**Background**

At the end of many packing lines, people still lift cartons onto pallets all shift. The integrators who build these lines want a ready-made cell for the job: a collaborative palletizing robot with its gripper, its control cabinet and the conveyor that brings the cartons. It fills one pallet while the other is changed.

**Goals**

- Carry 20 kg at the gripper. The gripper must bear 300 N downward.
- Stack cartons of 590 x 390 x 410 mm three high, anywhere on either pallet.
- Place four cartons a minute when guarded. Without a guard it may run slower, at a speed that is safe beside people.
- Hold a tool at any angle, since integrators also fit their own.
- Keep hold of the carton if the air supply fails.
- Leave nothing loose along the arm for a carton or a sleeve to catch.

**Constraints**

- 200 cells a year.
- Pallets are 1,200 x 1,400 x 150 mm on three runners, and are pushed in from the sides.
- Cartons arrive 620 mm above the floor, within 20 mm.
- Tools mount to ISO 9409-1-50-4-M6.
- The site gives 230 V single phase, at most 2,500 W, and air at 0.8 MPa.
- Floor space is 4.0 by 4.6 m, pallets included.
- Mass is at most 600 kg without pallets and cartons.
- The cell works indoors, in cardboard dust, at up to 40 °C.
- The emergency stop meets ISO 13849-1, category 3, PL d. A customer's light curtain or gate must plug in.
- The maker is a machine and sheet-metal shop. At this volume it buys no dies or moulds. Its tumbler takes only small, stiff pieces, so the edges of long sheets are brushed by hand.

# The design

**Where the pallets lie decides the reach**

I put the arm's axis at the origin, the conveyor in front and a pallet on each side. The outermost carton centre is then 335 mm along and 1,590 mm out, a radius of 1,625 mm. With both pallets in a row on one side, that radius grows to about 1,830 mm.

The upper arm is 880 mm and the forearm 810 mm, and the wrist adds 155 mm, so the tool axis reaches 1,845 mm at shoulder height. For the first layer the wrist stands at 930 mm, 592 mm under the shoulder. There the reach is √(1,690² − 592²) + 155 = 1,738 mm. That covers the pallets beside the arm, but not the row.

Three layers end at 150 + 3 × 410 = 1,380 mm. I set the shoulder axis at 1,522 mm, so its 224 mm housing turns 30 mm above the finished stack. This saves a lifting column.

Four joints could place an upright carton. A tool at any angle needs six, so there are three wrist joints, the second and third each at right angles to the one before.

**What each joint must hold**

Stretched level, the load alone asks 20 × 9.81 × 1.845 = 362 Nm of the shoulder. With gripper and links, and the tool held outward too, I estimate 980 Nm at worst, and 440 Nm at the elbow. The first wrist is worst with the pad at its own height: a load at the pad is then 0.40 m away and asks 79 Nm, or about 104 Nm with gripper and wrists.

| Joint | Needed, Nm | Motor through gear, rated / peak, Nm | Gear, average / peak, Nm |
|---|---|---|---|
| Shoulder | 980 | 1,061 / 1,435 | 1,090 / 1,530 |
| Elbow | 440 | 499 / 749 | 580 / 840 |
| First wrist | 104 | 108 / 187 | 140 / 215 |

The base joint takes the shoulder's size, because its output bearing sees the same 980 Nm as tilt, against a limit of 1,500 Nm. The other two wrists copy the first. Three joint sizes thus serve six axes.

I use strain-wave gears with frameless 48 V motors, because both are hollow. A geared servomotor beside each joint would push cables and hose outside, where cartons catch them. Speed drops under load. At rated torque the 1,500 W shoulder motor turns at 1,500 / 8.5 = 176 rad/s, which is 63°/s at the arm, not the 120°/s that it reaches when lightly loaded. The controller's cap of 30 A leaves 1,440 W for all drives, so even alone the shoulder gets at most 1,440 / 8.5 = 169 rad/s, or 61°/s, before losses. At the steady 25 A, or 1,200 W, it is 51°/s.

**Housings and links**

The housings are sand-cast A356. A pattern suits 200 to 600 a year and gives barrel, side port and cored room in one piece; only the mouths, the gear's seat and the holes are machined. Motor cases are turned with stator and bearing seats in one chucking. Rotor shafts are 42CrMo4, ground at their seats. Output flanges are 7075.

The links are 6061 tubes, 120 x 5 and 90 x 4 mm. Each sees about 20 MPa from the torques above. Their turned ends are bonded in and screwed. The upper arm's root has a 20 mm plug wall, because the relief groove at its foot needs metal under it.

**The column carries, the cabinet only covers**

A cabinet of 1.5 mm sheet is no robot stand, so a 200 x 200 x 6 mm steel column runs up inside it. Under 980 Nm its top tilts 980,000 × 1,020 / (210,000 × 2.92 × 10⁷) = 0.00016 rad, which is 0.3 mm at full reach. A 120 x 120 x 5 mm column would give 1.7 mm.

The base is a T of welded S235. Two 100 x 200 x 4 mm beams run forward from the rear feet into a bent cross box, where ribs carry their webs on to the front wall. The nearest tipping line between the feet lies 468 mm from the arm's axis. With about 445 kg on that axis, 2,000 Nm hold the base down against the arm's 980 Nm. Sudden stops add to that, so the rails' shoes are anchored. The conveyor stands apart, on anchored feet of its own.

**Bringing the pallet to its place**

A pallet that is pushed in along the rail meets a ramp plate at the height of its deck boards, and slides back to a locator on the cross box. The locator keeps it 78 mm clear of its sensor. Rails and ramps are aluminium, to save mass. The ramp steers from one side only: a pallet that comes in too far back must be pushed forward by hand.

**Holding the carton**

Two cartons on a 1,200 mm pallet leave 20 mm in all, too little for jaws at their ends, and jaws at their sides would hold the rows apart. So I grip from above by vacuum. The foam pad has 49 openings of 28 mm, 30,200 mm² together. At only 20 kPa they hold 600 N, twice the 300 N asked. A 1 mm nozzle throttles each opening that a carton leaves free.

The stem is steel. Swinging 20 kg at 10 m/s² bends its upper weld with 20 × 10 × 0.416 = 83 Nm, or 31 MPa, at every carton. I don't trust welded aluminium with that for millions of cycles.

If the air fails, a non-return valve keeps the chamber shut. The 8 l receiver, falling from 0.75 to 0.5 MPa, gives 20 l of free air: 12 s for an ejector that uses 100 l/min. The loaded half of a 15 s cycle takes 7.5 s, so 4 l, with 6 s, would be too little. The receiver is 150 mm across and 520 mm long, and stands upright on the column's front.

**Feeding the cartons**

Fourteen 60 mm rollers at a pitch of 120 mm keep at least four under a carton. One gearmotor drives them by belts at 90 rpm, or 0.28 m/s. The axles drop into a slotted comb on one side and are screwed on the other, so a roller lifts out upward once its screw, its belts and the guides are off. The guides adjust from 391 to 445 mm; a narrower carton is not guided.

**Wiring, stopping and heat**

Power cores, control cores and a 6 mm air hose run through the hollow joints, with a hose swivel and a cable clip at each. The cores take the twist; their life at the full ±360° is unproven and must be tested before release. The stop button and a plug-in guard share two channels. After 0.3 s the safety relay opens two contactors in series and both torque-off lines. On the three large joints an aluminium block leads the drive board's heat to the finned cap. A filter fan cools the cabinet.

**Assembly and service**

The base is welded and coated first, then takes its feet, sensors, rails and deck. The column is bolted on and the cabinet lowered over it. Each drive is built on the bench, slid into its housing and screwed from the cap end, and the joints are plugged together from the foot outward. Under a cap lie board, encoders and brake. The gripper comes off by four screws, reached with a straight key through the pad. The cabinet door opens toward the far pallet, so that stack must be gone first.

**Check against the brief**

- 20 kg payload: not yet shown at full stretch. With the load's centre at the pad, the shoulder has 81 Nm to spare and the first wrist only 4 Nm, both on estimated masses. The torques must be worked out again from weighed pieces, and a joint that falls short needs a larger motor. A carton's centre hangs 205 mm lower. Upright, that asks less of the wrist; held on its side, 20 kg would ask 117 Nm from the load alone, more than the rated 108 Nm.
- 300 N on the gripper: met by the gripper, whose pad holds 600 N at 20 kPa. At full stretch the shoulder would then need about 1,200 Nm, above its rated torque and under its peak. Elbow and first wrist fare likewise, so the arm can hold that only briefly.
- Three layers anywhere: reach met. The innermost row passes close to the shoulder, so its path is to be tested.
- Four cartons a minute: to be tested; it allows 15 s a carton when guarded. At 0.4 m/s without a guard, 6 m of travel alone takes 15 s, so it will be slower. Work beside people: not met. Whether 0.4 m/s is safe there isn't shown, and even a slow arm can crush a trapped hand: a safety-rated monitor must limit both speed and force, and the force of a blow and of a pinch must be measured.
- Tool at any angle: met by the six joints, but a 20 kg load must then have its centre near the pad. Whether integrators need it farther out is still to be asked; the first two wrists would then need larger motors, and the first a larger gear too.
- Air failure: met by the sum. The loaded half of a 15 s cycle, or of those 6 m at 0.4 m/s, takes 7.5 s, and the air lasts 12 s. If the measured forces ask for less than 0.4 m/s, the receiver's size must be worked out again; the hold is to be tested.
- Nothing loose along the arm: met, as cores and hose run inside it as far as the gripper.
- Pallets and tool flange: met. Rollers at 618 mm: met.
- 2,500 W: met in steady running, where the controller holds the drives to 25 A, or 1,200 W: all else takes at most 648 W, which leaves 652 W for losses. Without a cap, drives, controls and conveyor could peak together at 2,360 W before supply losses, and with them might pass the limit. So the controller caps the drives at 30 A: with boards, brakes and torque-off lines behind three 2 A fuses, 36 × 48 + 360 = 2,088 W leaves 412 W for losses, but heavy moves start more slowly. Short peaks are still to be measured.
- Floor: met, 3.54 by 4.16 m.
- Mass: met. I budgeted 460 kg; adding up the pieces gives nearer 520 kg, still to be weighed.
- 40 °C and dust: to be tested.
- PL d: parts chosen for it, to be assessed. The guard's plug is there.
- Tooling: no dies or moulds. The long sheets do need hand brushing.

One weakness can't stay: travel is limited in software alone. The upper arm can reach the cabinet roof within its range, and the controller must keep it off. A hand could be crushed there, so the shoulder needs a fixed stop, at an angle that still lets the arm reach the first layer. This need is missed so far. The stop's angle, seat and buffer have to be worked out: at the housing's rim the motor's peak alone presses 1,435 / 0.112 = 12,800 N on it, beside a cast wall of 6 mm, and the swinging arm adds its blow.

**Not yet fit to work beside people**

The model that follows has neither the shoulder's stop nor the monitor of speed and force. Both of them, the force measurements and the life test of the cores hold up its release. For the monitor it has to be worked out how force is sensed in two channels, and which limits the measured forces allow.

design.py (build123d, millimetres) builds the pieces and their assembly, and ends with product, the parts list, where each made piece names the folder of its shop programs. Its other words: bodies: what moves as one, the first standing still; joins: how the copies of a body hold; joints: a tree, each at 0 in the pose drawn; couples: gears, screws, belts and cables; cables: drawn only; order: each copy with the way it comes from, and how far; show: about six seconds of the product at work; stands: false if it is held, hung or bolted down; mounted: what a wall, door or bench holds; yearly: how many are made in a year; spec: the ratings, loads, sizes and flows of such a product; drives: what moves each axis; tools: tool points with their payload. Part 1 of 4:

FILE: design.py
"""Collaborative carton palletizer: a six-axis 20 kg arm on its cabinet and base, with vacuum gripper and infeed conveyor."""

import functools
import math
from dataclasses import dataclass

from build123d import *


# ---------------------------------------------------------------- arm: links and pose
SHOULDER_Z = 1522
UPPER_ARM, FOREARM = 880, 810
TURN, LIFT, DROP = -12, 41, 60  # base from +x; upper arm above level; forearm below level
UPPER_TUBE_D, UPPER_TUBE_WALL = 120, 5
FORE_TUBE_D, FORE_TUBE_WALL = 90, 4
PLUG_L, PLUG_WALL, PLUG_THREAD, TUBE_SCREW_AT = 45, 7, 10, 24  # the plugs that are bonded into the tubes

# ---------------------------------------------------------------- fits and what all joints share
FIT, WIDE_FIT, BOND, PRESS, EDGE = 0.03, 0.1, 0.06, 0.015, 0.5  # play of a pilot, of one in a casting, of a bonded seat; grip on a bearing; lead-in chamfer
CAST_STOCK, CAST_BLEND = 2, 3
BAND_T, SLIDE_T, SLIDE_W, SLIDE_PLAY = 1.5, 1.5, 2, 0.3
GRIND, GEAR_EFFICIENCY = 0.3, 0.78  # stock on a ground diameter; of a strain wave gear under load
BEARING_W, SPIGOT_L, REAR_PLATE_T = 7, 3, 8
POST_H, BOARD_T = 8, 1.6
WINDOW_T = 2
DOWEL_GRIP, DOWEL_IN = 0.012, 8  # of a pull dowel; a pin's depth in a gear's output
DIAMOND_GRIP, DIAMOND_PLAY = 0.02, 0.02  # a diamond pin's shank is p6 and its head f7, both in H7 holes
MOUTH_R = 1.2  # rounds the bores where cable and hose leave them


@dataclass(eq=False)
class Joint:
    """One joint size. Z is its axis, with the output at -Z and the cap at +Z; the side port points to +X."""

    name: str
    # housing and cap
    barrel_d: float
    front: float
    rear: float
    cap_h: float
    cap_r: float
    fins: tuple  # groove width, pitch, count
    taper: tuple  # where a narrow nose widens to the barrel, if it does
    port_d: float
    port_x: float
    port_l: float
    gap: float
    wall: float
    nose_wall: float
    lip_d: float
    lip_h: float
    cap_wall: float
    cap_screws: tuple  # thread, count, circle
    socket_d: float
    port_screws: tuple  # thread, count, length, distance from the port's face
    # strain-wave gear
    gear: str
    ratio: int
    limits: tuple  # N m that it bears: on average, at repeated peaks, and tilting its bearing
    race: float  # the crossed rollers' outside diameter
    o_ring: tuple  # bore, cord
    gear_d: float
    nose_d: float
    gear_flange: float
    gear_pilot: tuple  # diameter, length
    gear_screws: tuple  # thread, count, circle, length
    out_d: float
    out_set: float
    out_web: float
    out_screws: tuple  # thread, count, circle, length
    wave: tuple  # diameter, length
    # motor and its shaft
    motor: tuple  # watts, rated and peak N m, N m an ampere
    stator: tuple  # outside, bore, length
    lead_d: float
    case_d: float
    case_flange: float
    small_m: int
    shaft_flange: tuple  # diameter, thickness, screw circle, screws
    journal_d: float
    shaft_bore: float
    seal: tuple  # outside, width
    bearings: tuple  # (name, outside), front and rear
    brake: tuple  # diameter, length, N m
    brake_pcd: float
    post_pcd: float
    tube: tuple  # diameter, wall
    tube_bearing: tuple  # name, outside
    tube_seal: tuple  # outside, width
    board: str
    board_d: float
    way_r: float  # the cables climb beside the motor outside this radius
    grams: tuple  # gear, motor, brake
    speed: int  # degrees a second

    def __post_init__(self):
        self.band_d = self.port_d - 2 * BAND_T
        self.mate = self.front - self.gap  # the face of the port that the output sits in
        self.seat = self.front + self.nose_wall
        self.out_z = self.mate - self.out_set
        self.web_z = self.out_z - self.out_web
        self.gear_back = self.seat + self.gear_flange
        self.gear_end = self.gear_back + self.gear_pilot[1]
        self.seal_z = self.gear_end + self.shaft_flange[1] + self.small_m + 1
        self.bearing_z = self.seal_z + self.seal[1]
        self.stator_z = self.bearing_z + BEARING_W + 4
        self.case_end = self.stator_z + self.stator[2] + self.lead_d + 3 + SPIGOT_L
        self.brake_z = self.case_end + REAR_PLATE_T
        self.brake_end = self.brake_z + self.brake[1]
        self.reader_z = self.brake_end + POST_H
        self.board_z = self.reader_z + BOARD_T + POST_H
        self.tube_l = math.floor(self.board_z - 0.5 - self.out_z)
        self.head_room = self.rear + self.cap_h - self.cap_wall - self.board_z - BOARD_T
        self.rotor_d, self.tail_d = self.journal_d - 2, self.journal_d - 5
        self.hub_d, self.ring_d = self.tail_d - 1, self.tail_d - 3
        self.hub_flats = self.hub_d - 1.6
        self.rated, self.peak = (round(torque * self.ratio * GEAR_EFFICIENCY) for torque in self.motor[1:3])
        self.port = Plane((self.port_x, 0, 0), x_dir=(0, 0, 1), z_dir=(1, 0, 0)).location


LARGE = Joint(
    "Shoulder", barrel_d=224, front=-102, rear=112, cap_h=18, cap_r=8, fins=(6, 11, 8), taper=(), port_d=190, port_x=136, port_l=20, gap=6,
    wall=6, nose_wall=14, lip_d=196, lip_h=14, cap_wall=5, cap_screws=(4, 4, 208), socket_d=174, port_screws=(6, 12, 16, 11),
    gear="size 50", ratio=160, limits=(1090, 1530, 1500), race=150, o_ring=(148, 2), gear_d=190, nose_d=158, gear_flange=30, gear_pilot=(140, 4), gear_screws=(8, 14, 174, 55),
    out_d=128, out_set=6, out_web=9, out_screws=(8, 12, 104, 20), wave=(122, 18),
    motor=(1500, 8.5, 11.5, 0.17), stator=(115, 76, 50), lead_d=5, case_d=131, case_flange=13, small_m=4, shaft_flange=(74, 5, 62, 6), journal_d=50, shaft_bore=34,
    seal=(62, 7), bearings=(("6810", 65), ("6809", 58)), brake=(110, 22, 12), brake_pcd=98, post_pcd=86, tube=(30, 1.5), tube_bearing=("6706", 37), tube_seal=(37, 4),
    board="Large drive board", board_d=144, way_r=77, grams=(7000, 2300, 1000), speed=120)
MEDIUM = Joint(
    "Elbow", barrel_d=195, front=-100, rear=106, cap_h=16, cap_r=7, fins=(5, 9, 8), taper=(-83, -56), port_d=160, port_x=120, port_l=17, gap=6,
    wall=5.5, nose_wall=26, lip_d=168, lip_h=14, cap_wall=5, cap_screws=(4, 4, 180), socket_d=146, port_screws=(5, 10, 12, 10),
    gear="size 40", ratio=160, limits=(580, 840, 800), race=120, o_ring=(120, 2), gear_d=160, nose_d=127, gear_flange=16, gear_pilot=(112, 4), gear_screws=(8, 10, 144, 40),
    out_d=102, out_set=6, out_web=7, out_screws=(8, 8, 80, 20), wave=(97, 14),
    motor=(750, 4, 6, 0.17), stator=(100, 64, 42), lead_d=5, case_d=115, case_flange=11, small_m=4, shaft_flange=(64, 5, 52, 6), journal_d=40, shaft_bore=24,
    seal=(50, 7), bearings=(("6808", 52), ("6807", 47)), brake=(98, 22, 6), brake_pcd=86, post_pcd=86, tube=(20, 1.5), tube_bearing=("6704", 27), tube_seal=(26, 4),
    board="Large drive board", board_d=144, way_r=74, grams=(4500, 1400, 700), speed=120)
SMALL = Joint(
    "Wrist", barrel_d=118, front=-66, rear=82, cap_h=12, cap_r=5, fins=(3, 6, 7), taper=(), port_d=100, port_x=85, port_l=15, gap=4,
    wall=4.5, nose_wall=9, lip_d=99, lip_h=12, cap_wall=4, cap_screws=(3, 3, 108), socket_d=88, port_screws=(4, 6, 12, 9.5),
    gear="size 25", ratio=120, limits=(140, 215, 200), race=74, o_ring=(76, 1.5), gear_d=97, nose_d=78, gear_flange=12, gear_pilot=(72, 3), gear_screws=(4, 12, 90, 25),
    out_d=66, out_set=7, out_web=5, out_screws=(5, 8, 48, 12), wave=(62, 10),
    motor=(430, 1.15, 2, 0.145), stator=(70, 45, 26), lead_d=2.5, case_d=82, case_flange=7, small_m=3, shaft_flange=(54, 4, 45, 4), journal_d=35, shaft_bore=20,
    seal=(45, 5), bearings=(("6807", 47), ("6806", 42)), brake=(68, 16, 1.5), brake_pcd=58, post_pcd=55, tube=(17, 1), tube_bearing=("6703", 23), tube_seal=(23, 3),
    board="Small drive board", board_d=86, way_r=43.5, grams=(1400, 480, 240), speed=180)

# ---------------------------------------------------------------- drive boards and what is plugged into them
BOARD_TURN = -120  # of a board in its housing; the bridge lies on the board's -X
XT60_H, XT30_H, JST_H = 26, 19, 8  # socket with its plug in
# Each socket's radius, its degrees round the housing, and its height. Only the two control sockets of a board take the same plug, and they are wired alike.
SOCKETS = {"Large drive board": {"power in": (55, 285, XT60_H), "power out": (57, 315, XT60_H), "wrist power": (60, 258, XT30_H), "tube control": (50, 215, JST_H),
                                 "port control": (48, 338, JST_H), "encoder": (63, 196, JST_H), "brake": (63, 165, JST_H), "thermistor": (63, 148, JST_H)},
           "Small drive board": {"power in": (35, 328, XT30_H), "wrist power": (35, 214, XT30_H), "tube control": (37, 251, JST_H), "port control": (36, 291, JST_H),
                                 "tool": (37, 187, JST_H), "encoder": (36, 159, JST_H), "brake": (37, 133, JST_H), "thermistor": (37, 103, JST_H)}}
PHASE_ENDS = {"Large drive board": (-59.5, 17, 20), "Small drive board": (-35.5, 3, 17.5)}  # x, pitch, and height with lug or plug
PHASE_ANGLES, THERMISTOR_ANGLE = (15, 83, 105), 128  # where the motor's leads leave its case
HEAT_BLOCK, HEAT_BLOCK_X, HEAT_SCREW_Y, HEAT_FOIL_T, GAP_PAD_T = (20, 80, 38), -42, 35, 0.3, 3
ARM_CORE_D, WRIST_CORE_D, CONTROL_D, THERMISTOR_D = 3.6, 2.2, 4, 1.6  # single cores of 4 and 1 mm2; seven loose cores of 0.25 mm2; a pair
CORE_AT, CONTROL_Y = (4.3, -3), -5  # in a cable tube, beside the hose
HOSE_D, HOSE_Y, SWIVEL_D, SWIVEL_L, SWIVEL_H = 6, 4, 9.5, 14, 24
CLIP_T, CLIP_W, CLIP_H, CLIP_BOSS_D, TIE_W = 3, 8, 14, 12.5, 2.5


@dataclass(eq=False)
class LinkEnd:
    """A turned end that joins a tube to a port. Z runs from the port's face into the tube."""

    name: str
    joint: Joint
    tube_d: float
    tube_wall: float
    collar_d: float
    cone_end: float
    reach: float
    screw_side: int  # the two screws that clock the bonded plug lie toward +X or -X
    plug_wall: float = PLUG_WALL
    relief: float = 0  # radius of a round groove at the plug's root, and of the recess's corner


SHOULDER_END = LinkEnd("Upper arm root", LARGE, UPPER_TUBE_D, UPPER_TUBE_WALL, 128, 14, 15, 1, plug_wall=20, relief=3)
UPPER_END = LinkEnd("Upper arm head", MEDIUM, UPPER_TUBE_D, UPPER_TUBE_WALL, 128, 18, 21, 1)
FORE_END = LinkEnd("Forearm root", MEDIUM, FORE_TUBE_D, FORE_TUBE_WALL, 106, 15, 33, -1)
WRIST_END = LinkEnd("Forearm head", SMALL, FORE_TUBE_D, FORE_TUBE_WALL, 100, 0, 65, -1)
UPPER_SPAN = UPPER_ARM - LARGE.port_x - MEDIUM.port_x
FORE_SPAN = FOREARM - MEDIUM.port_x - SMALL.port_x

# ---------------------------------------------------------------- tool flange (ISO 9409-1-50-4-M6) and gripper
TOOL_FACE, TOOL_STEP, TOOL_COLLAR_D, TOOL_BODY_D = -127, -98, 96, 72
ISO_SPIGOT_D, ISO_RECESS_D, ISO_PCD, ISO_DEPTH = 63, 31.5, 50, 6
TOOL_BORE, COUPLER_D, COUPLER_L, NIPPLE_D, NIPPLE_L = 19, 24, 14, 7, 8  # the tool's air and signal coupler
STEM_D, STEM_WALL, STEM_L = 35, 4, 197
STEM_NECK, STEM_SPIGOT, STEM_PLAY, STEM_BLEND, WELD_BEVEL = 20, 4, 0.4, 1.5, 3  # the tube is butt-welded to a neck of each flange, over a spigot
STEM_TOP_D, STEM_FOOT_D, STEM_FLANGE_T, STEM_BORE = 68, 92, 12, 22
STEM_SCREWS, KEY_WAY_D = 52, 7
PAD_WAY_D, PAD_WAY_PCD = 20, 62  # each opening lets the key to a screw of the stem and one of the tool flange
GRIP_L, GRIP_W, GRIP_R = 400, 320, 6
LID_T, GASKET_T, TRAY_H, PAD_T = 3, 1, 22, 20
TRAY_FLOOR, TRAY_RIM, TRAY_R, CHANNEL_W = 3, 10, 9, 20
BAY_X, RIB_X, RIB_W, RIB_ROWS = 35, 60, 6, (0.5, 2.5)  # the lid rests on a spine and on ribs, which run between these rows of cells
CELL_PITCH, CELL_COUNT, CELL_D, NOZZLE_D = (55, 43), 7, 28, 1
EJECTOR, EJECTOR_X, EXHAUST_D = (110, 28, 16), 100, 12

# ---------------------------------------------------------------- base
DECK_Z, DECK_T, FLOOR_GAP = 210, 3, 7
BASE_REAR, SPINE_W, CROSS_X, CROSS_FRONT, CROSS_W = -880, 770, 660, 945, 1800
BEAM_W, BEAM_WALL = 100, 4
BEAM_H = DECK_Z - DECK_T - FLOOR_GAP
CROSS_END_T, PAD_L, PAD_H, PAD_BORE = 10, 320, 20, 170
RIB_WAY = (750, 90)  # x and z of the sensors' way through the ribs of the cross box
LUG_L, LUG_W, LUG_T, LUG_Z, LUG_HOLE_AT = CROSS_FRONT - CROSS_X - 2 * DECK_T, 90, 20, 60, 47
REAR_FOOT_Y, FRONT_FOOT_Y, CABLE_HOLE_D, BASE_WAY_Z = 225, 780, 25, 150
RAIL, RAIL_WALL, RAIL_TOP, RAIL_END, RAIL_PLUG_T, RAIL_BOLTS = 100, 3, 205, 2072, 15, 56
RAIL_LEG_W, SHOE_L, SHOE_T = 50, 150, 6
RAIL_TAB, RAIL_END_SCREWS, RAIL_TAB_SCREWS = 90, ((25, 88), (0, 24)), (30, 70)  # the end cover: screws across and up its face, and along its tab
STEP_COVER, STEP_COVER_X, STEP_MAT = (270, 600, 26.5), 485, (130, 420, 1.5)
SERVICE_HOLE, KEY_HOLE_D = (180, 360), 50
HATCH, HATCH_LAP, HATCH_Y, HATCH_Z = (170, 90), (25, 10), 775, 140  # hand holes to the front feet, the rails' screws and the sensors
PALLET, PALLET_X, PALLET_GAP = (1200, 1400, 150), -30, 0.5
RUNNER_W, PALLET_DECK, FORK_POCKET, FORK_X = 200, 35, (256, 78), 308
LOCATOR_T, LOCATOR_Z, LOCATOR_L, LOCATOR_LEAD = 6, 55, 275, 100  # the plate that a pallet's end lies against
RAMP_T, RAMP_Z, RAMP_L, RAMP_FLAT = 5, 128, 735, 45  # the plate behind each rail that leads a pallet to it

# ---------------------------------------------------------------- column, riser and cabinet
ROOF_Z, SHEET_T = 1270, 1.5
COLUMN, COLUMN_WALL, COLUMN_PLATE_T, COLUMN_FOOT, COLUMN_BOLTS, COLUMN_WAY_Z = 200, 6, 20, 310, 130, 1130
RISER, RISER_T, RISER_BOLTS, RISER_BORE = 220, 42, 160, 60
FOOT_FLOOR, FOOT_PCD, FOOT_PIN_D, FOOT_PIN_IN = 14, 130, 8, 10
FOOT_H = SHOULDER_Z + LARGE.mate - ROOF_Z - RISER_T
VALVE_COVER, VALVE_COVER_X, VALVE_WINDOW, VALVE_WINDOW_Y = (158, 240, 71.5), 191, (64, 28), 20
CAB_REAR, CAB_FRONT, CAB_W, CAB_SEAMS, CAB_R = -825, 345, 380, (-100, 120), 32
SLOPE_RUN, SLOPE_ANGLE, CAB_FLANGE = 240, 50, 25
SLOPE_Z = ROOF_Z - SLOPE_RUN * math.tan(math.radians(SLOPE_ANGLE))
VENT, VENT_T, VENT_CUT, VENT_X, VENT_Z = 180, 7, 140, -358, 1128
LOUVRES, LOUVRE_PITCH = 12, 11
LAMP_X, LAMP_Y, LAMP_D = -475, 146, 52
PLUG_Y, PLUG_Z = 138, (417, 504)
BLANK_Y, BLANK_Z, GAUGE_D, KNOB_RIBS = -120, 270, 22, 12
AIR_Y, AIR_PITCH, AIR_Z, AIR_OUT, AIR_NIPPLE, AIR_INLET_Y = -26, 82, 702, 34, 42, -120
INLET_Y, INLET_Z = -150, 476
PANEL_HOLE, SENSOR_HOLE = 22.5, 18.5
SCREEN, SCREEN_AT, BUTTON_AT, BUTTON_Y = (280, 200), 230, 65, (130, 80, 30, -20, -110)  # along the slope
ISOLATOR_Z, OUTLET_Z, EARTH_X, EARTH_Z = 820, 360, -140, 760
DOORWAY, DOOR_X, DOOR_Z, DOOR_LAP, DOOR_DEPTH, DOOR_GAP = (600, 720), -460, 630, 25, 14, 1
HINGE_D, HINGE_L, HINGE_OUT, HINGE_SPAN, LOCK_IN = 12, 40, 9, 520, 55
DOOR_TAB, DOOR_TAB_T, DOOR_TAB_PLAY = (60, 24), 3, 2
BACK_PLATE, BACK_T, BOSS_L = (560, 680), 2, 20
DIN_Z, DUCT_Z, UNIT_Z, DIN_L = (260, 70), (160, -15), -190, 500  # from the back plate's middle
VALVE_HOSE_Y = 75
GUARD_LEAD_Y, GUARD_LEAD_Z = 155, 905  # the protective stop's lead passes the column here
RECEIVER_D, RECEIVER_L, RECEIVER_OUT, RECEIVER_Z, RECEIVER_FEET = 150, 520, 88, 810, (168, 320)  # the air receiver on the column

# ---------------------------------------------------------------- conveyor and carton
CONV_X0, CONV_L, CONV_NEAR, CONV_FAR, CONV_TOP = 935, 1640, -300, 185, 620  # near and far: the frames' inner faces
FRAME_W, FRAME_H, FRAME_WALL, CAP_T = 50, 80, 2.5, 2
LEG_X, LEG_Z, LEG_PLATE_T = (1040, 2345), 100, 16
BRACE, BRACE_WALL, BRACE_Z = 50, 2, 205
ROLLER_D, ROLLER_Z, ROLLER_X0, ROLLER_PITCH, ROLLERS = 60, 588, 980, 120, 14
AXLE_D, COMB_H, COMB_T, HEAD_D, HEAD_L, BELT_W, BELT_T = 14, 30, 10, 43, 25, 6, 2.5
AXLE_PLAY = 3  # the welded frame may be this much narrower or wider
BELT_Y, FINGER_GUARD_Y, FINGER_GUARD_Z = (167, 176), 160, 545
GUIDE_H, GUIDE_FOOT, GUIDE_T = 60, 70, 3
GUIDE_SCREW_IN, GUIDE_TRAVEL = 10, 27  # each guide is set inward to the carton's width
STOP_T, STOP_Z, EYE_X, EYE_Z = 8, 665, 1020, 652
MOTOR_Z, MOTOR_PLATE_Y, MOTOR_PLATE_T, MOTOR_PLATE_END, MOTOR_PLATE_Z = 438, 145, 5, 2660, 355
MOTOR_BOLTS, MOTOR_SHAFT_D, GUARD, GUARD_NOTCH = 80, 15, (150, 176, 41.5), (56, 32)
MOTOR_X = ROLLER_X0 + (ROLLERS - 1) * ROLLER_PITCH
CARTON, BOARD_WALL, TAPE_W, TAPE_DOWN = (590, 390, 410), 5, 80, 60

# ---------------------------------------------------------------- metric screws
PITCH = {3: 0.5, 4: 0.7, 5: 0.8, 6: 1, 8: 1.25, 10: 1.5, 12: 1.75, 16: 2, 20: 2.5}
CLEAR = {3: 3.4, 4: 4.5, 5: 5.5, 6: 6.6, 8: 9, 10: 11, 12: 13.5, 16: 17.5}
HEAD = {3: 5.5, 4: 7, 5: 8.5, 6: 10, 8: 13, 10: 16, 12: 18, 16: 24}
COUNTERBORE = {3: 6.5, 4: 8, 5: 10, 6: 11, 8: 14, 10: 18, 12: 20}
BUTTON = {4: (7.6, 2.2), 5: (9.5, 2.75), 6: (10.5, 3.3)}
SUNK_HEAD = 2.24
RIVET_NUT = {4: (6, 9), 5: (7, 10), 6: (9, 12)}  # diameter, and length as set


# ================================================================ drawing aids
LOW, HIGH = (Align.CENTER, Align.CENTER, Align.MIN), (Align.CENTER, Align.CENTER, Align.MAX)
FLIP = Rot(180, 0, 0)


def segments(corners):
    """A closed outline as (start, end, arc centre or None). A corner is (u, v), (u, v, chamfer) or (u, v, -radius)."""
    ends = []
    for before, corner, after in zip([corners[-1], *corners], corners, [*corners[1:], corners[0]]):
        p, size = Vector(*corner[:2]), corner[2] if len(corner) > 2 else 0
        back, on = (Vector(*before[:2]) - p).normalized(), (Vector(*after[:2]) - p).normalized()
        half = math.acos(max(-1, min(1, back.dot(on)))) / 2
        leg = size if size >= 0 else -size / math.tan(half)
        ends.append((p + back * leg, p + on * leg, p + (back + on).normalized() * (-size / math.sin(half)) if size < 0 else None))
    out = []
    for (a, b, centre), (c, _, _) in zip(ends, [*ends[1:], ends[0]]):
        out += [s for s in ((a, b, centre), (b, c, None)) if (s[0] - s[1]).length > 1e-6]
    return out


def outline(corners, plane=Plane.XY):
    """The sketch inside such an outline."""
    with BuildSketch(plane) as sketch:
        with BuildLine():
            for a, b, centre in segments(corners):
                if centre is None:
                    Line(a, b)
                else:
                    ThreePointArc(a, centre + ((a + b) / 2 - centre).normalized() * (a - centre).length, b)
        make_face()
    return sketch.sketch


def radii(profile):
    return [(d / 2, *rest) for d, *rest in profile]


def half_section(profile):
    """The sketch of a turned piece, from corners given as (diameter, z)."""
    return outline(radii(profile), Plane.XZ)


def ring_profile(bore, d, z0, z1, edge=EDGE):
    return [(bore, z0, edge), (d, z0, edge), (d, z1, edge), (bore, z1, edge)]


def folded(points, t, plane, r=None):
    """The section of a bent sheet, from the corners of its outer face, taken anticlockwise."""
    r, p = r or t, [Vector(*q) for q in points]
    normals = [Vector(a.Y - b.Y, b.X - a.X).normalized() for a, b in zip(p, p[1:])]
    inner = [q + (m + n) * (t / (1 + m.dot(n))) for q, m, n in zip(p, [normals[0], *normals], [*normals, normals[-1]])]
    side = lambda qs, radius: [(q.X, q.Y, -radius if 0 < k < len(qs) - 1 else 0) for k, q in enumerate(qs)]
    return outline(side(p, r + t) + side(inner, r)[::-1], plane)


def box_section(w, h, wall):
    with BuildSketch() as sketch:
        RectangleRounded(w, h, 2 * wall)
        RectangleRounded(w - 2 * wall, h - 2 * wall, wall, mode=Mode.SUBTRACT)
    return sketch.sketch


def frame(origin, z, x):
    return Plane(origin, x_dir=x, z_dir=z).location


def spots(points, z=0, up=True):
    """Mouths of holes on a flat face; each one's Z points out of the metal."""
    return [Pos(x, y, z) if up else Pos(x, y, z) * FLIP for x, y in points]


def polar(r, angle):
    return r * math.cos(math.radians(angle)), r * math.sin(math.radians(angle))


def circle(pcd, count, z, start=0, up=True):
    return spots([polar(pcd / 2, start + 360 * k / count) for k in range(count)], z, up)


def four(x, y=None):
    return [(i * x / 2, j * (y or x) / 2) for i, j in ((1, 1), (-1, 1), (-1, -1), (1, -1))]


def around(d, count, z):
    """Mouths of radial holes round a cylinder."""
    return [Rot(0, 0, 360 * (k + 0.5) / count) * Pos(d / 2, 0, z) * Rot(0, 90, 0) for k in range(count)]


@dataclass
class Holes:
    places: list
    d: float
    depth: float
    kind: str = "drill"  # or tap, ream
    blind: bool = False
    bore: tuple = ()  # counterbore: diameter, depth
    sink: float = 0  # countersink, 90 degrees
    tip: float = 0  # the cone that the drill leaves in the floor

    @property
    def core(self):
        return round(self.d - PITCH[self.d], 1) if self.kind == "tap" else self.d

    @property
    def core_depth(self):
        return self.depth + (2 * PITCH[self.d] if self.kind == "tap" and self.blind else 0)


def clearance(places, m, depth, head=0):
    return Holes(places, CLEAR[m], depth, bore=(COUNTERBORE[m], head) if head else ())


def countersunk(places, m, depth):
    return Holes(places, CLEAR[m], depth, sink=round(SUNK_HEAD * m, 2))


def tapped(places, m, depth, blind=False):
    return Holes(places, m, depth, "tap", blind)


def for_rivet_nuts(places, m, depth):
    return Holes(places, RIVET_NUT[m][0], depth)


def hole_profile(h):
    floor = [(0, -h.core_depth), (h.core, -h.core_depth), (h.core, -h.depth)] if h.core_depth > h.depth else [(0, -h.depth - h.tip)]
    if h.sink:
        mouth = [(h.d, (h.d - h.sink) / 2), (h.sink + 0.4, 0.2), (0, 0.2)]
    else:
        mouth = [(h.d, -h.bore[1]), (h.bore[0], -h.bore[1]), (h.bore[0], 0), (0, 0)] if h.bore else [(h.d, 0), (0, 0)]
    return [*floor, (h.d, -h.depth), *mouth]


def drill(patterns):
    """Cuts named hole patterns into the piece that is being built."""
    for h in patterns.values():
        hole = make_turned(hole_profile(h))
        with Locations(*h.places):
            add(hole, mode=Mode.SUBTRACT)


def female(patterns):
    """The tapped holes of a bought part, as threads."""
    return [{"male": False, "d": h.d, "pitch": PITCH[h.d], "from": list(p.position), "to": list((p * Pos(0, 0, -h.depth)).position)}
            for h in patterns.values() if h.kind == "tap" for p in h.places]


def thread(d, z0, z1, male=True, pitch=None):
    return {"male": male, "d": d, "pitch": pitch or PITCH[d], "from": [0, 0, z0], "to": [0, 0, z1]}


def make_turned(profile, holes=None):
    """Any piece that is a revolved section with holes."""
    with BuildPart() as piece:
        revolve(half_section(profile), Axis.Z)
        drill(holes or {})
    return piece.part


def make_box_tube(w, h, wall, length, holes=None):
    """Any length of hollow section, along Z from 0."""
    with BuildPart() as piece:
        extrude(box_section(w, h, wall), length)
        drill(holes or {})
    return piece.part


def make_plate(w, h, t, r=2, holes=None):
    """Any rectangular plate, on Z = 0."""
    with BuildPart() as piece:
        with BuildSketch():
            RectangleRounded(w, h, r)
        extrude(amount=t)
        drill(holes or {})
    return piece.part


def make_pan(length, width, height, holes, openings=()):
    """A sheet cover with its sides folded down; its top is at Z = 0. The corners keep a relief for the bends. An opening is its place and its sizes."""
    x, y, corner = length / 2, width / 2, 2 * SHEET_T + 0.5
    with BuildPart() as piece:
        extrude(folded([(x, -height), (x, 0), (-x, 0), (-x, -height)], SHEET_T, Plane.XZ), y - corner, both=True)
        extrude(folded([(y, -height), (y, 0), (-y, 0), (-y, -height)], SHEET_T, Plane.YZ), x - corner, both=True)
        for place, size in openings:
            with BuildSketch(Plane(place)):
                RectangleRounded(*size, 3)
            extrude(amount=-SHEET_T, mode=Mode.SUBTRACT)
        drill(holes)
    return piece.part


# ================================================================ joint housings and caps
NOSE_PORT = Pos(0, 0, MEDIUM.front) * FLIP  # the second port of the elbow casting


def port_holes(j, port):
    m, count, _, at = j.port_screws
    return countersunk([port * p for p in around(j.band_d, count, -at)], m, (j.band_d - j.socket_d) / 2 + 1)


def spigot_holes(j, mate, blind):
    """The radial threads of whatever plugs into a port."""
    m, count, length, at = j.port_screws
    return tapped(around(j.socket_d, count, mate - at), m, length - (j.band_d - j.socket_d) / 2 + 1.5 + (0 if blind else 2), blind)


def port_pin(j):
    """Diameter and length of the dowel that clocks a spigot in its port."""
    m = j.port_screws[0]
    return m, {6: 16, 5: 12, 4: 10}[m]


def port_pin_hole(j, port):
    return Holes([port * Pos(j.band_d / 2, 0, -j.port_screws[3]) * Rot(0, 90, 0)], port_pin(j)[0], (j.band_d - j.socket_d) / 2 + 1, "ream")


def spigot_pin_hole(j, mate, blind):
    d, length = port_pin(j)
    return Holes([Pos(j.socket_d / 2, 0, mate - j.port_screws[3]) * Rot(0, 90, 0)], d, length - (j.band_d - j.socket_d) / 2 + (1 if blind else 4), "ream", blind, tip=0.3 * d)


def housing_holes(j, driven=True):
    (m, count, pcd), (gear_m, gear_count, gear_pcd, _) = j.cap_screws, j.gear_screws
    holes = {"cap": tapped(circle(pcd, count, j.rear, 180 / count), m, 2 * m, blind=True), "port": port_holes(j, j.port), "pin": port_pin_hole(j, j.port)}
    if driven:
        holes["gear"] = tapped(circle(gear_pcd, gear_count, j.front, up=False), gear_m, j.nose_wall)
    else:
        holes |= {"nose": port_holes(j, NOSE_PORT), "nose pin": port_pin_hole(j, NOSE_PORT)}
    return holes


def barrel_profile(j):
    nose = [(j.port_d, j.front), (j.port_d, j.taper[0]), (j.barrel_d, j.taper[1], -12)] if j.taper else [(j.barrel_d, j.front, -j.cap_r)]
    return [(0, j.front), *nose, (j.barrel_d, j.rear), (0, j.rear)]


def room_profile(j, driven, past=0):
    """The cored room of a barrel."""
    inner, lip, floor = j.barrel_d - 2 * j.wall, j.lip_d - 2 * CAST_STOCK, j.seat + CAST_STOCK
    neck = j.socket_d - 2 * CAST_STOCK
    if driven:
        nose = [(j.nose_d - 2 * CAST_STOCK, j.front - past), (j.nose_d - 2 * CAST_STOCK, floor)]
        nose += [(j.gear_d + 4, floor, -CAST_BLEND), (inner, j.taper[1] + 2, -8)] if j.taper else [(inner, floor, -CAST_BLEND)]
    else:
        nose = [(neck, j.front - past), (neck, j.taper[0] - 1), (inner, j.taper[1] + 2, -8)]
    under_lip = j.rear - j.lip_h
    return [(0, j.front - past), *nose, (inner, under_lip - (inner - lip) / 2, -8), (lip, under_lip), (lip, j.rear + past), (0, j.rear + past)]


@functools.cache
def housing_skin(j):
    """Barrel and side port, blended as cast."""
    with BuildPart() as skin:
        revolve(half_section(barrel_profile(j)), Axis.Z)
        with Locations(j.port):
            Cylinder(j.port_d / 2, j.port_x, align=HIGH)
        fillet(skin.edges().filter_by(GeomType.BSPLINE), CAST_BLEND)
    return skin.part


def housing_room(j, driven, past=0):
    with BuildPart() as room:
        revolve(half_section(room_profile(j, driven, past)), Axis.Z)
        with Locations(j.port * Pos(0, 0, past)):
            Cylinder(j.socket_d / 2 - CAST_STOCK, j.port_x + past, align=HIGH)
    return room.part


def socket_cuts(j):
    """What is machined at a port: the socket with its lead-in, and the band's seat."""
    socket = [(0, 0), (j.socket_d + 2 * EDGE, 0), (j.socket_d, -EDGE), (j.socket_d, -j.port_l - 1), (0, -j.port_l - 1)]
    return [make_turned(socket), make_turned(ring_profile(j.band_d, j.port_d + 2, -j.port_l, 0, 0))]


def make_housing(j, driven=True):
    """A joint's cast housing. The elbow casting is the same without a drive, and has a second port in its nose."""
    with BuildPart() as piece:
        add(housing_skin(j))
        add(housing_room(j, driven), mode=Mode.SUBTRACT)
        lip = [(0, j.rear), (j.lip_d + 2 * EDGE, j.rear), (j.lip_d, j.rear - EDGE), (j.lip_d, j.rear - j.lip_h - 4), (0, j.rear - j.lip_h - 4)]
        revolve(half_section(lip), Axis.Z, mode=Mode.SUBTRACT)
        with Locations(j.port, *([] if driven else [NOSE_PORT])):
            add(socket_cuts(j), mode=Mode.SUBTRACT)
        if driven:
            floor = j.seat + CAST_STOCK + 2
            seat = [(0, j.front), (j.nose_d + 2 * EDGE, j.front), (j.nose_d, j.front + EDGE), (j.nose_d, j.seat), (j.gear_d + 2, j.seat), (j.gear_d + 2, floor), (0, floor)]
            revolve(half_section(seat), Axis.Z, mode=Mode.SUBTRACT)
        drill(housing_holes(j, driven))
    return piece.part


def cap_profile(j):
    spigot, room = j.lip_d - 0.2, j.lip_d - 6
    return [(0, j.cap_h - j.cap_wall), (room, j.cap_h - j.cap_wall), (room, -SPIGOT_L), (spigot, -SPIGOT_L, EDGE), (spigot, 0),
            (j.barrel_d, 0, EDGE), (j.barrel_d, j.cap_h, -j.cap_r), (0, j.cap_h)]


def cap_field(j):
    """The radius of the cap's face that fins and window fill."""
    return j.cap_screws[2] / 2 - COUNTERBORE[j.cap_screws[0]] / 2 - 1.5


def fin_grooves(j):
    """Each groove between two fins: its x, and half the length of its middle line."""
    width, pitch, count = j.fins
    return [(x, round(math.sqrt((cap_field(j) - width / 2) ** 2 - x * x))) for x in (width + k * pitch for k in range(count))]


def window_shape(j, play=0.0):
    """The status window fills the half of the cap that faces away from the port."""
    with BuildSketch() as sketch:
        Circle(round(0.88 * cap_field(j)) - play)
        with Locations((-j.fins[1] - play, 0)):
            Rectangle(j.barrel_d, j.barrel_d, align=(Align.MAX, Align.CENTER), mode=Mode.INTERSECT)
        fillet(sketch.vertices(), 6 - play)
    return sketch.sketch


def cap_holes(j):
    m, count, pcd = j.cap_screws
    return {"screws": clearance(circle(pcd, count, j.cap_h, 180 / count), m, j.cap_h, head=j.cap_h - 1.5 * m - 0.5),
            "light": Holes(spots([(-j.barrel_d / 4, 0)], j.cap_h), 12, j.cap_wall)}


def make_cap(j):
    with BuildPart() as piece:
        revolve(half_section(cap_profile(j)), Axis.Z)
        with BuildSketch(Plane.XY.offset(j.cap_h)):
            for x, half in fin_grooves(j):
                with Locations((x, 0)):
                    SlotCenterToCenter(2 * half, j.fins[0], rotation=90)
            add(window_shape(j))
        extrude(amount=-WINDOW_T, mode=Mode.SUBTRACT)
        drill(cap_holes(j))
    return piece.part


def make_window(j):
    with BuildPart() as piece:
        extrude(window_shape(j, 0.3), WINDOW_T)
    return piece.part


def band_length(j):
    return j.port_l + j.gap - 0.5


def make_band(j):
    """The elastic band over a port's screws and the joint gap; Z = 0 is the port's face. Sold 4 % under size and drawn stretched."""
    return make_turned(ring_profile(j.band_d - 0.3, j.port_d, -j.port_l, band_length(j) - j.port_l, 0))


def make_slide_ring(j):
    """PTFE ring in the joint gap, under the band."""
    return make_turned(ring_profile(j.band_d - 2 * SLIDE_W, j.band_d - 0.4, 0, SLIDE_T, 0))


# ================================================================ inside a joint
REAR_SCREW_ANGLE = 60


def lead_z(j):
    return j.case_end - SPIGOT_L - 1.5 - j.lead_d / 2


def case_holes(j):
    m, count, pcd, _ = j.gear_screws
    leads = [Rot(0, 0, angle) * Pos(j.case_d / 2, 0, lead_z(j)) * Rot(0, 90, 0) for angle in (*PHASE_ANGLES, THERMISTOR_ANGLE)]
    return {"gear": clearance(circle(pcd, count, j.gear_back + j.case_flange), m, j.case_flange),
            "rear": tapped(circle((j.case_d + j.stator[0]) / 2, 4, j.case_end, REAR_SCREW_ANGLE), j.small_m, 2 * j.small_m + 3, blind=True),
            "leads": Holes(leads, j.lead_d + 2.5, (j.case_d - j.stator[0]) / 2 + 1)}


def case_profile(j):
    stator, bearing, web = j.stator[0], j.bearings[0][1] + FIT, j.bearing_z + BEARING_W
    flange, room, pilot = j.gear_back + j.case_flange, j.shaft_flange[0] + 4, j.gear_pilot[0]
    return [(pilot, j.gear_back, EDGE), (j.gear_d, j.gear_back, EDGE), (j.gear_d, flange, EDGE), (j.case_d, flange), (j.case_d, j.case_end, EDGE),
            (stator, j.case_end, EDGE), (stator, j.stator_z), (stator - 6, j.stator_z), (stator - 6, web), (bearing, web, EDGE), (bearing, j.bearing_z),
            (j.seal[0], j.bearing_z), (j.seal[0], j.seal_z, EDGE), (room, j.seal_z), (room, j.gear_end + 0.5), (pilot, j.gear_end + 0.5)]


def make_motor_case(j):
    return make_turned(case_profile(j), case_holes(j))


def rear_flange_holes(j):
    return {"case": clearance(circle((j.case_d + j.stator[0]) / 2, 4, j.brake_z, REAR_SCREW_ANGLE), j.small_m, REAR_PLATE_T),
            "brake": tapped(circle(j.brake_pcd, 3, j.brake_z, 60), j.small_m, REAR_PLATE_T + SPIGOT_L)}


def rear_flange_profile(j):
    bearing, spigot, front = j.bearings[1][1] + FIT, j.stator[0] - FIT, j.case_end - SPIGOT_L
    return [(bearing - 3, front), (spigot, front, EDGE), (spigot, j.case_end), (j.case_d, j.case_end, EDGE), (j.case_d, j.brake_z, EDGE),
            (bearing, j.brake_z, EDGE), (bearing, j.brake_z - BEARING_W), (bearing - 3, j.brake_z - BEARING_W)]


def make_rear_flange(j):
    return make_turned(rear_flange_profile(j), rear_flange_holes(j))


def shaft_holes(j):
    _, t, pcd, count = j.shaft_flange
    return {"wave": clearance(circle(pcd, count, j.gear_end + t, 45), j.small_m, t)}


ROOT_R = 0.8  # between the rotor shaft's flange and its journal
TUBE_BEARING_W, RING_Z, RING_T, RING_SCREW_L = 4, 2, 5, 6  # the motor encoder's ring stands RING_Z from the brake's back


def shaft_seats(j):
    """Diameter, start and end of the ground seats: the wave generator's pilot, and the two journals; the seal runs on the first."""
    return [(j.rotor_d - FIT, j.gear_end - SPIGOT_L, j.gear_end), (j.journal_d + PRESS, j.gear_end + j.shaft_flange[1], j.stator_z), (j.tail_d + PRESS, j.brake_z - BEARING_W, j.brake_z - 1)]


def shaft_profile(j, stock=0):
    (pilot, nose, _), (journal, flange, _), (seat, shoulder, seat_end) = shaft_seats(j)
    d, hub_end, tail = j.shaft_flange[0], j.brake_end + RING_Z, j.brake_end + RING_Z + RING_T
    run_out = [(seat + stock, seat_end - stock)] if stock else []  # the grinding stock ends short of the taper
    (seal, seal_w), bearing = j.tube_seal, j.tube_bearing[1] + FIT
    return [(j.shaft_bore, nose + seal_w), (seal, nose + seal_w), (seal, nose, EDGE), (pilot + stock, nose, EDGE + stock / 2), (pilot + stock, j.gear_end), (d, j.gear_end, EDGE), (d, flange, EDGE),
            (journal + stock, flange, -ROOT_R), (journal + stock, j.stator_z, 0.3), (j.rotor_d - BOND, j.stator_z), (j.rotor_d - BOND, shoulder, 0.3),
            (seat + stock, shoulder), *run_out, (seat, seat_end), (j.hub_d - BOND, j.brake_z), (j.hub_d - BOND, hub_end), (j.ring_d - BOND, hub_end),
            (j.ring_d - BOND, tail, 0.3), (bearing, tail, 0.3), (bearing, tail - TUBE_BEARING_W), (j.shaft_bore, tail - TUBE_BEARING_W)]


def make_rotor_shaft(j):
    """Hollow, with a seal for the cable tube in its nose and a ball bearing in its tail; two flats drive the brake's hub."""
    with BuildPart() as piece:
        revolve(half_section(shaft_profile(j)), Axis.Z)
        with Locations(*[(side * (j.hub_flats / 2 + 2), 0, j.brake_z + 1) for side in (1, -1)]):
            Box(4, j.hub_d, j.brake[1] + RING_Z, align=LOW, mode=Mode.SUBTRACT)
        drill(shaft_holes(j))
    return piece.part


def make_cable_tube(j):
    """The hollow output shaft: it shields the cables from the rotor and carries the output encoder. It is bonded into the gear's long bore with its tail in the bearing."""
    return make_turned(ring_profile(j.tube[0] - 2 * j.tube[1], j.tube[0], 0, j.tube_l, 0))


def dowel_d(j):
    return 4 if j is SMALL else 6


def output_holes(j, tool=False):
    m, count, pcd, _ = j.out_screws
    holes = {"dowel": Holes(circle(pcd, 1, j.out_z), dowel_d(j), j.out_web, "ream", blind=tool)}
    if tool:
        holes["gear"] = Holes(circle(pcd, count, TOOL_FACE, 180 / count, up=False), CLEAR[m], j.out_z - TOOL_FACE, bore=(HEAD[m] + 0.5, j.web_z - TOOL_FACE))
        holes["tool"] = tapped(circle(ISO_PCD, 4, TOOL_FACE, 45, up=False), 6, 12, blind=True)
        holes["tool dowel"] = Holes(circle(ISO_PCD, 1, TOOL_FACE, up=False), 6, 7, "ream", blind=True)
    else:
        holes["gear"] = clearance(circle(pcd, count, j.web_z, 180 / count, up=False), m, j.out_web)
        holes |= {"port": spigot_holes(j, j.mate, blind=True), "pin": spigot_pin_hole(j, j.mate, blind=True)}
    return holes


def output_profile(j, tool=False):
    """A cup over the gear's nose. Outside it is the next port's spigot, or on the last joint the tool flange."""
    top, shoulder, step, cup = j.front - 0.5, j.front - SLIDE_T - SLIDE_PLAY, j.band_d - 2 * SLIDE_W - 0.4, j.nose_d + 3
    bore, tip = TOOL_BORE if tool else j.tube[0] - 2 * j.tube[1], j.mate - j.port_l
    inside = [(step, shoulder), (step, top), (cup, top, EDGE), (cup, j.out_z + 2), (j.out_d, j.out_z + 2, EDGE), (j.out_d, j.out_z), (bore, j.out_z, EDGE)]
    if tool:
        floor = TOOL_FACE + ISO_DEPTH
        return [*inside, (bore, floor + COUPLER_L), (COUPLER_D + BOND, floor + COUPLER_L), (COUPLER_D + BOND, floor, EDGE),
                (ISO_RECESS_D, floor), (ISO_RECESS_D, TOOL_FACE, EDGE), (ISO_SPIGOT_D, TOOL_FACE, EDGE),
                (ISO_SPIGOT_D, TOOL_FACE + ISO_DEPTH), (TOOL_BODY_D, TOOL_FACE + ISO_DEPTH, 1), (TOOL_BODY_D, TOOL_STEP - 8), (TOOL_COLLAR_D - 10, TOOL_STEP - 8, 3),
                (TOOL_COLLAR_D - 10, TOOL_STEP), (TOOL_COLLAR_D, TOOL_STEP, 2), (TOOL_COLLAR_D, tip - 2), (j.port_d, tip - 2, EDGE), (j.port_d, tip), (j.band_d, tip), (j.band_d, shoulder)]
    recess = j.out_screws[2] + HEAD[j.out_screws[0]] + (6 if j is SMALL else 36)
    return [*inside, (bore, j.web_z, -MOUTH_R), (recess, j.web_z), (recess, tip), (j.socket_d - WIDE_FIT, tip, 1), (j.socket_d - WIDE_FIT, j.mate), (j.band_d, j.mate), (j.band_d, shoulder)]


def make_output_flange(j, tool=False):
    return make_turned(output_profile(j, tool), output_holes(j, tool))


def board_holes(j):
    return {"posts": Holes(circle(j.post_pcd, 3, BOARD_T), 3.2, BOARD_T)}


def board_bore(j):
    return 23 if j is SMALL else 38


def socket_place(j, name):
    """Where a socket stands in the housing."""
    return polar(*SOCKETS[j.board][name][:2])


def phase_ends(j):
    """Where the motor's three leads end, on the board."""
    x, pitch, _ = PHASE_ENDS[j.board]
    return [(x, k * pitch) for k in (1, 0, -1)]


HEAT_SCREWS = [(0, side * HEAT_SCREW_Y) for side in (-1, 1)]


def board_heat_holes():
    return {"block": Holes([Pos(HEAT_BLOCK_X, 0) * p for p in spots(HEAT_SCREWS, up=False)], 3.2, BOARD_T)}


def make_drive_board(j):
    """The large board is screwed to its heat block, and has a hole for the screw of each motor terminal."""
    more = {} if j is SMALL else board_heat_holes() | {"terminals": Holes(spots(phase_ends(j), BOARD_T), 4.3, BOARD_T)}
    return make_turned(ring_profile(board_bore(j), j.board_d, 0, BOARD_T, 0), board_holes(j) | more)


def heat_block_holes():
    return {"screws": tapped(spots(HEAT_SCREWS, up=False), 3, 9, blind=True)}


def make_heat_block():
    """Leads the heat of the bridge from the board to the finned cap."""
    with BuildPart() as piece:
        Box(*HEAT_BLOCK, align=LOW)
        drill(heat_block_holes())
    return piece.part


def make_heat_foil():
    return make_plate(*HEAT_BLOCK[:2], HEAT_FOIL_T, 1, {"screws": clearance(spots(HEAT_SCREWS, HEAT_FOIL_T), 3, HEAT_FOIL_T)})


def make_harness_clip(j):
    """Sits in the board's bore, on one of its posts. Its boss holds the hose's swivel, and the cores are tied to it, so that no twist or pull reaches a plug."""
    top, notch = BOARD_T + CLIP_T, 2 * CORE_AT[0] + ARM_CORE_D + 1
    with BuildPart() as piece:
        Cylinder(board_bore(j) / 2 - 0.3, top, align=LOW)
        with BuildSketch(Plane.XY.offset(BOARD_T)):
            with Locations((j.post_pcd / 4, 0)):
                SlotCenterToCenter(j.post_pcd / 2, CLIP_W)
        extrude(amount=CLIP_T)
        Box(notch, board_bore(j), top, align=(Align.CENTER, Align.MAX, Align.MIN), mode=Mode.SUBTRACT)
        with Locations((0, HOSE_Y)):
            Cylinder(CLIP_BOSS_D / 2, CLIP_H, align=LOW)
        drill({"hose": Holes(spots([(0, HOSE_Y)], CLIP_H), HOSE_D + 1, CLIP_H, bore=(SWIVEL_D + 0.2, CLIP_H + SWIVEL_L - SWIVEL_H)),
               "post": clearance(spots([(j.post_pcd / 2, 0)], top), 3, CLIP_T)})
    return piece.part


def make_cable_tie():
    """Round the clip's boss and the cores; its head is left off."""
    span = HOSE_Y - CORE_AT[1]
    with BuildPart() as piece:
        with BuildSketch():
            with Locations((0, HOSE_Y - span / 2)):
                SlotCenterToCenter(span, CLIP_BOSS_D + 2, rotation=90)
                SlotCenterToCenter(span, CLIP_BOSS_D, rotation=90, mode=Mode.SUBTRACT)
        extrude(amount=TIE_W)
    return piece.part


def race_z(j):
    """The crossed rollers lie between these heights in the gear's nose."""
    return j.out_z + 7, j.seat - 3


def o_ring_groove(j):
    """Middle diameter, width and depth of the groove in the gear's back, which the motor case shuts."""
    bore, cord = j.o_ring
    return bore + cord, 1.4 * cord, 0.75 * cord


def make_o_ring(bore, cord):
    with BuildPart() as piece:
        Torus((bore + cord) / 2, cord / 2)
    return piece.part


def make_gear_case(j):
    """Circular spline and outer ring of the crossed roller bearing."""
    (m, count, pcd, _), (z0, z1), bore, (d, width, depth) = j.gear_screws, race_z(j), j.out_d + 0.1, o_ring_groove(j)
    profile = [(bore, j.out_z + 3), (j.nose_d - WIDE_FIT, j.out_z + 3, 1), (j.nose_d - WIDE_FIT, j.seat), (j.gear_d, j.seat, EDGE), (j.gear_d, j.gear_back, EDGE),
               (d + width, j.gear_back), (d + width, j.gear_back - depth), (d - width, j.gear_back - depth), (d - width, j.gear_back),
               (j.gear_pilot[0] - FIT, j.gear_back), (j.gear_pilot[0] - FIT, j.gear_end, EDGE), (bore, j.gear_end),
               (bore, z1 + 0.05), (j.race + 0.1, z1 + 0.05), (j.race + 0.1, z0 - 0.05), (bore, z0 - 0.05)]
    return make_turned(profile, {"screws": clearance(circle(pcd, count, j.gear_back), m, j.gear_flange)})


def gear_output_holes(j):
    m, count, pcd, length = j.out_screws
    return {"flange": tapped(circle(pcd, count, j.out_z, 180 / count, up=False), m, length - j.out_web + 2),
            "dowel": Holes(circle(pcd, 1, j.out_z, up=False), dowel_d(j), DOWEL_IN)}

def make_gear_output(j):
    """Flexspline cup and inner ring of the crossed roller bearing."""
    (z0, z1), d, cup, floor = race_z(j), j.out_d - FIT, j.wave[0] + 0.1, j.gear_end - j.wave[1] - 1
    profile = [(j.tube[0] + BOND, j.out_z, 0.3), (d, j.out_z, EDGE), (d, z0), (j.race, z0), (j.race, z1), (d, z1), (d, j.gear_end - 1), (cup, j.gear_end - 1), (cup, floor), (j.tube[0] + BOND, floor)]
    return make_turned(profile, gear_output_holes(j))


def wave_holes(j):
    _, _, pcd, count = j.shaft_flange
    return {"shaft": tapped(circle(pcd, count, j.gear_end, 45), j.small_m, 2 * j.small_m + 2)}


def make_wave_generator(j):
    d, length = j.wave
    pilot = j.gear_end - SPIGOT_L - 0.5
    return make_turned([(j.shaft_bore, j.gear_end - length), (d, j.gear_end - length), (d, j.gear_end), (j.rotor_d, j.gear_end, EDGE), (j.rotor_d, pilot), (j.shaft_bore, pilot)], wave_holes(j))


def make_stator(j):
    return make_turned(ring_profile(j.stator[1], j.stator[0] - BOND, 0, j.stator[2]))


def make_rotor(j):
    return make_turned(ring_profile(j.rotor_d, j.stator[1] - 1, 0, j.stator[2] - 4))


def make_bearing_ring(bore, d, width, inner):
    """The row of balls is drawn as a rib of the inner ring that runs in the outer one."""
    split, race = (round(bore + share * (d - bore), 1) for share in (0.32, 0.7))
    play = 0 if inner else 0.05
    row = [(split, 0), (split, 0.3 * width - play), (race, 0.3 * width - play), (race, 0.7 * width + play), (split, 0.7 * width + play), (split, width)]
    side = bore if inner else d
    return make_turned([(side, 0, 0.3), *((across + 2 * play, z) for across, z in row), (side, width, 0.3)])


def make_shaft_seal(j):
    return make_turned([(j.journal_d + 3, 0), (j.seal[0] + 0.3, 0, EDGE), (j.seal[0] + 0.3, j.seal[1] - 0.5, EDGE), (j.journal_d + 6, j.seal[1] - 0.5), (j.journal_d, 3), (j.journal_d, 2)])


def make_tube_seal(j):
    """Keeps the gear's grease out of the gap round the cable tube."""
    (d, width), bore = j.tube_seal, j.tube[0]
    return make_turned([(bore + 3, 0), (d + 0.2, 0, 0.3), (d + 0.2, width, 0.3), (bore + 2, width), (bore, 1.5), (bore, 1)])


def brake_holes(j):
    return {"screws": clearance(circle(j.brake_pcd, 3, j.brake[1], 60), j.small_m, j.brake[1]), "posts": tapped(circle(j.post_pcd, 3, j.brake[1]), 3, 8)}


def make_brake(j):
    """Coil, springs and pressure plates. Its face also holds the rear bearing's outer ring."""
    (d, length, _), bore, room = j.brake, j.bearings[1][1] - 4, j.post_pcd - 8
    return make_turned([(bore, 0), (d, 0, EDGE), (d, length, EDGE), (bore, length), (bore, 7.1), (room, 7.1), (room, 2.9), (bore, 2.9)], brake_holes(j))


def make_brake_disc(j):
    hub, top = j.tail_d + 3.6, j.brake[1] + RING_Z
    with BuildPart() as piece:
        revolve(half_section([(0, 0), (hub, 0), (hub, 3), (j.post_pcd - 10, 3), (j.post_pcd - 10, 7), (hub, 7), (hub, top), (0, top)]), Axis.Z)
        Cylinder(j.hub_d / 2, 1.5, align=LOW, mode=Mode.SUBTRACT)
        with BuildSketch():
            Circle(j.hub_d / 2)
            Rectangle(j.hub_flats + BOND, j.hub_d, mode=Mode.INTERSECT)
        extrude(amount=top, mode=Mode.SUBTRACT)
    return piece.part


def encoder_ring_holes(bore, j):
    return {"set screw": tapped([frame((0, j.ring_d / 2 + 7, RING_T / 2), (0, 1, 0), (1, 0, 0))], 3, (j.ring_d + 14 - bore) / 2 + 0.5)}


def make_encoder_ring(bore, j):
    """A set screw holds it, so that reader, brake and motor come off for service."""
    return make_turned(ring_profile(bore, j.ring_d + 14, 0, RING_T), encoder_ring_holes(bore, j))


def make_encoder_reader(j):
    return make_turned(ring_profile(j.tube[0] + 2, j.post_pcd + 9, 0, BOARD_T, 0), board_holes(j))


def make_hose_swivel():
    """Takes the hose's twist, and parts it so that the board or the joint comes off. One leg points down the cable tube."""
    with BuildPart() as piece:
        with Locations((0, 0, SWIVEL_D / 2)):
            Cylinder(SWIVEL_D / 2, SWIVEL_L + SWIVEL_D / 2, align=HIGH)
        with Locations(Rot(0, 90, 0)):
            Cylinder(SWIVEL_D / 2 - 0.25, SWIVEL_L, align=LOW)
    return piece.part


# ================================================================ links, foot and riser
def clocking(e, d, z):
    return [p for p in around(d, 4, z) if p.position.X * e.screw_side > 0]


def link_end_holes(e):
    plug, blind = e.tube_d - 2 * e.tube_wall, e.plug_wall > PLUG_THREAD
    return {"port": spigot_holes(e.joint, 0, blind=False), "pin": spigot_pin_hole(e.joint, 0, blind=False),
            "tube": tapped(clocking(e, plug, e.reach + TUBE_SCREW_AT), 4, PLUG_THREAD if blind else e.plug_wall + 1, blind)}


def plug_d(e):
    return e.tube_d - 2 * e.tube_wall - 0.4


def link_end_profile(e, grooved=True):
    j, plug, r = e.joint, plug_d(e), e.relief
    bore, end = e.tube_d - 2 * (e.tube_wall + e.plug_wall), e.reach + PLUG_L
    recess = j.socket_d - 2 * (j.port_screws[2] - (j.band_d - j.socket_d) / 2 + 1)
    collar = [(j.port_d, j.gap + 2), (e.collar_d, e.cone_end)] if e.cone_end else []
    funnel = [(bore, max(e.cone_end - 12, 0) + 2 if e.cone_end else 0), (recess, -3, -r)]
    root = [(plug - 2 * r, e.reach, -r), (plug - 2 * r, e.reach + 2 * r, -r), (plug, e.reach + 2 * r)] if r and grooved else [(plug, e.reach)]
    return [(recess, -j.port_l, EDGE), (j.socket_d - WIDE_FIT, -j.port_l, 1), (j.socket_d - WIDE_FIT, 0), (j.band_d, 0), (j.band_d, j.gap), (j.port_d, j.gap), *collar,
            (e.collar_d, e.reach, EDGE), *root, (plug, end, 1), (bore, end, 1), *funnel]


def make_link_end(e):
    return make_turned(link_end_profile(e), link_end_holes(e))


def tube_length(root, head, span):
    return span - root.reach - head.reach


def link_tube_holes(root, head, span):
    ends = (TUBE_SCREW_AT, tube_length(root, head, span) - TUBE_SCREW_AT)
    return {"screws": countersunk([p for z in ends for p in clocking(root, root.tube_d, z)], 4, root.tube_wall + 1)}


def make_link_tube(root, head, span):
    return make_turned(ring_profile(root.tube_d - 2 * root.tube_wall, root.tube_d, 0, tube_length(root, head, span), 0), link_tube_holes(root, head, span))


def foot_holes():
    return {"bolts": clearance(circle(FOOT_PCD, 8, FOOT_FLOOR, 22.5), 10, FOOT_FLOOR), "dowels": Holes(circle(FOOT_PCD, 2, FOOT_FLOOR), FOOT_PIN_D, FOOT_FLOOR, "ream"),
            "port": port_holes(LARGE, Pos(0, 0, FOOT_H)), "pin": port_pin_hole(LARGE, Pos(0, 0, FOOT_H))}


def foot_profile():
    j = LARGE
    return [(RISER_BORE, 0, 1), (j.port_d, 0, 1), (j.port_d, FOOT_H - j.port_l), (j.band_d, FOOT_H - j.port_l), (j.band_d, FOOT_H), (j.socket_d, FOOT_H, EDGE),
            (j.socket_d, FOOT_FLOOR, -4), (RISER_BORE, FOOT_FLOOR, 1)]


def make_arm_foot():
    return make_turned(foot_profile(), foot_holes())


def riser_holes():
    return {"foot": tapped(circle(FOOT_PCD, 8, RISER_T, 22.5), 10, 20, blind=True), "dowels": Holes(circle(FOOT_PCD, 2, RISER_T), FOOT_PIN_D, FOOT_PIN_IN + 2, "ream", blind=True),
            "column": clearance(spots(four(RISER_BOLTS), RISER_T), 12, RISER_T, head=13)}


def make_riser():
    with BuildPart() as piece:
        with BuildSketch():
            RectangleRounded(RISER, RISER, 4)
            Circle(RISER_BORE / 2, mode=Mode.SUBTRACT)
        extrude(amount=RISER_T)
        drill(riser_holes())
    return piece.part


# ================================================================ vacuum gripper
def stem_top_holes():
    return {"screws": clearance(circle(ISO_PCD, 4, -STEM_FLANGE_T, 45, up=False), 6, STEM_FLANGE_T, head=6.5),
            "dowel": Holes(circle(ISO_PCD, 1, -STEM_FLANGE_T, up=False), 6, STEM_FLANGE_T, "ream")}


def stem_neck(face, way):
    """The neck on a stem flange's face, from its root to its bore; way is its direction along Z."""
    end, spigot = face + way * STEM_NECK, STEM_D - 2 * STEM_WALL - STEM_PLAY
    return [(STEM_D, face, -STEM_BLEND), (STEM_D, end, WELD_BEVEL), (spigot, end), (spigot, end + way * STEM_SPIGOT, EDGE), (STEM_BORE, end + way * STEM_SPIGOT, EDGE)]


def stem_top_profile():
    """Its spigot and screws mate with ISO 9409-1-50-4-M6."""
    low, top = -STEM_FLANGE_T, ISO_DEPTH - 1
    return [*stem_neck(low, -1)[::-1], (STEM_TOP_D, low, 1), (STEM_TOP_D, 0, EDGE), (ISO_RECESS_D - FIT, 0), (ISO_RECESS_D - FIT, top, EDGE), (COUPLER_D + BOND, top, EDGE),
            (COUPLER_D + BOND, top - COUPLER_L), (STEM_BORE, top - COUPLER_L)]


def make_stem_top():
    return make_turned(stem_top_profile(), stem_top_holes())
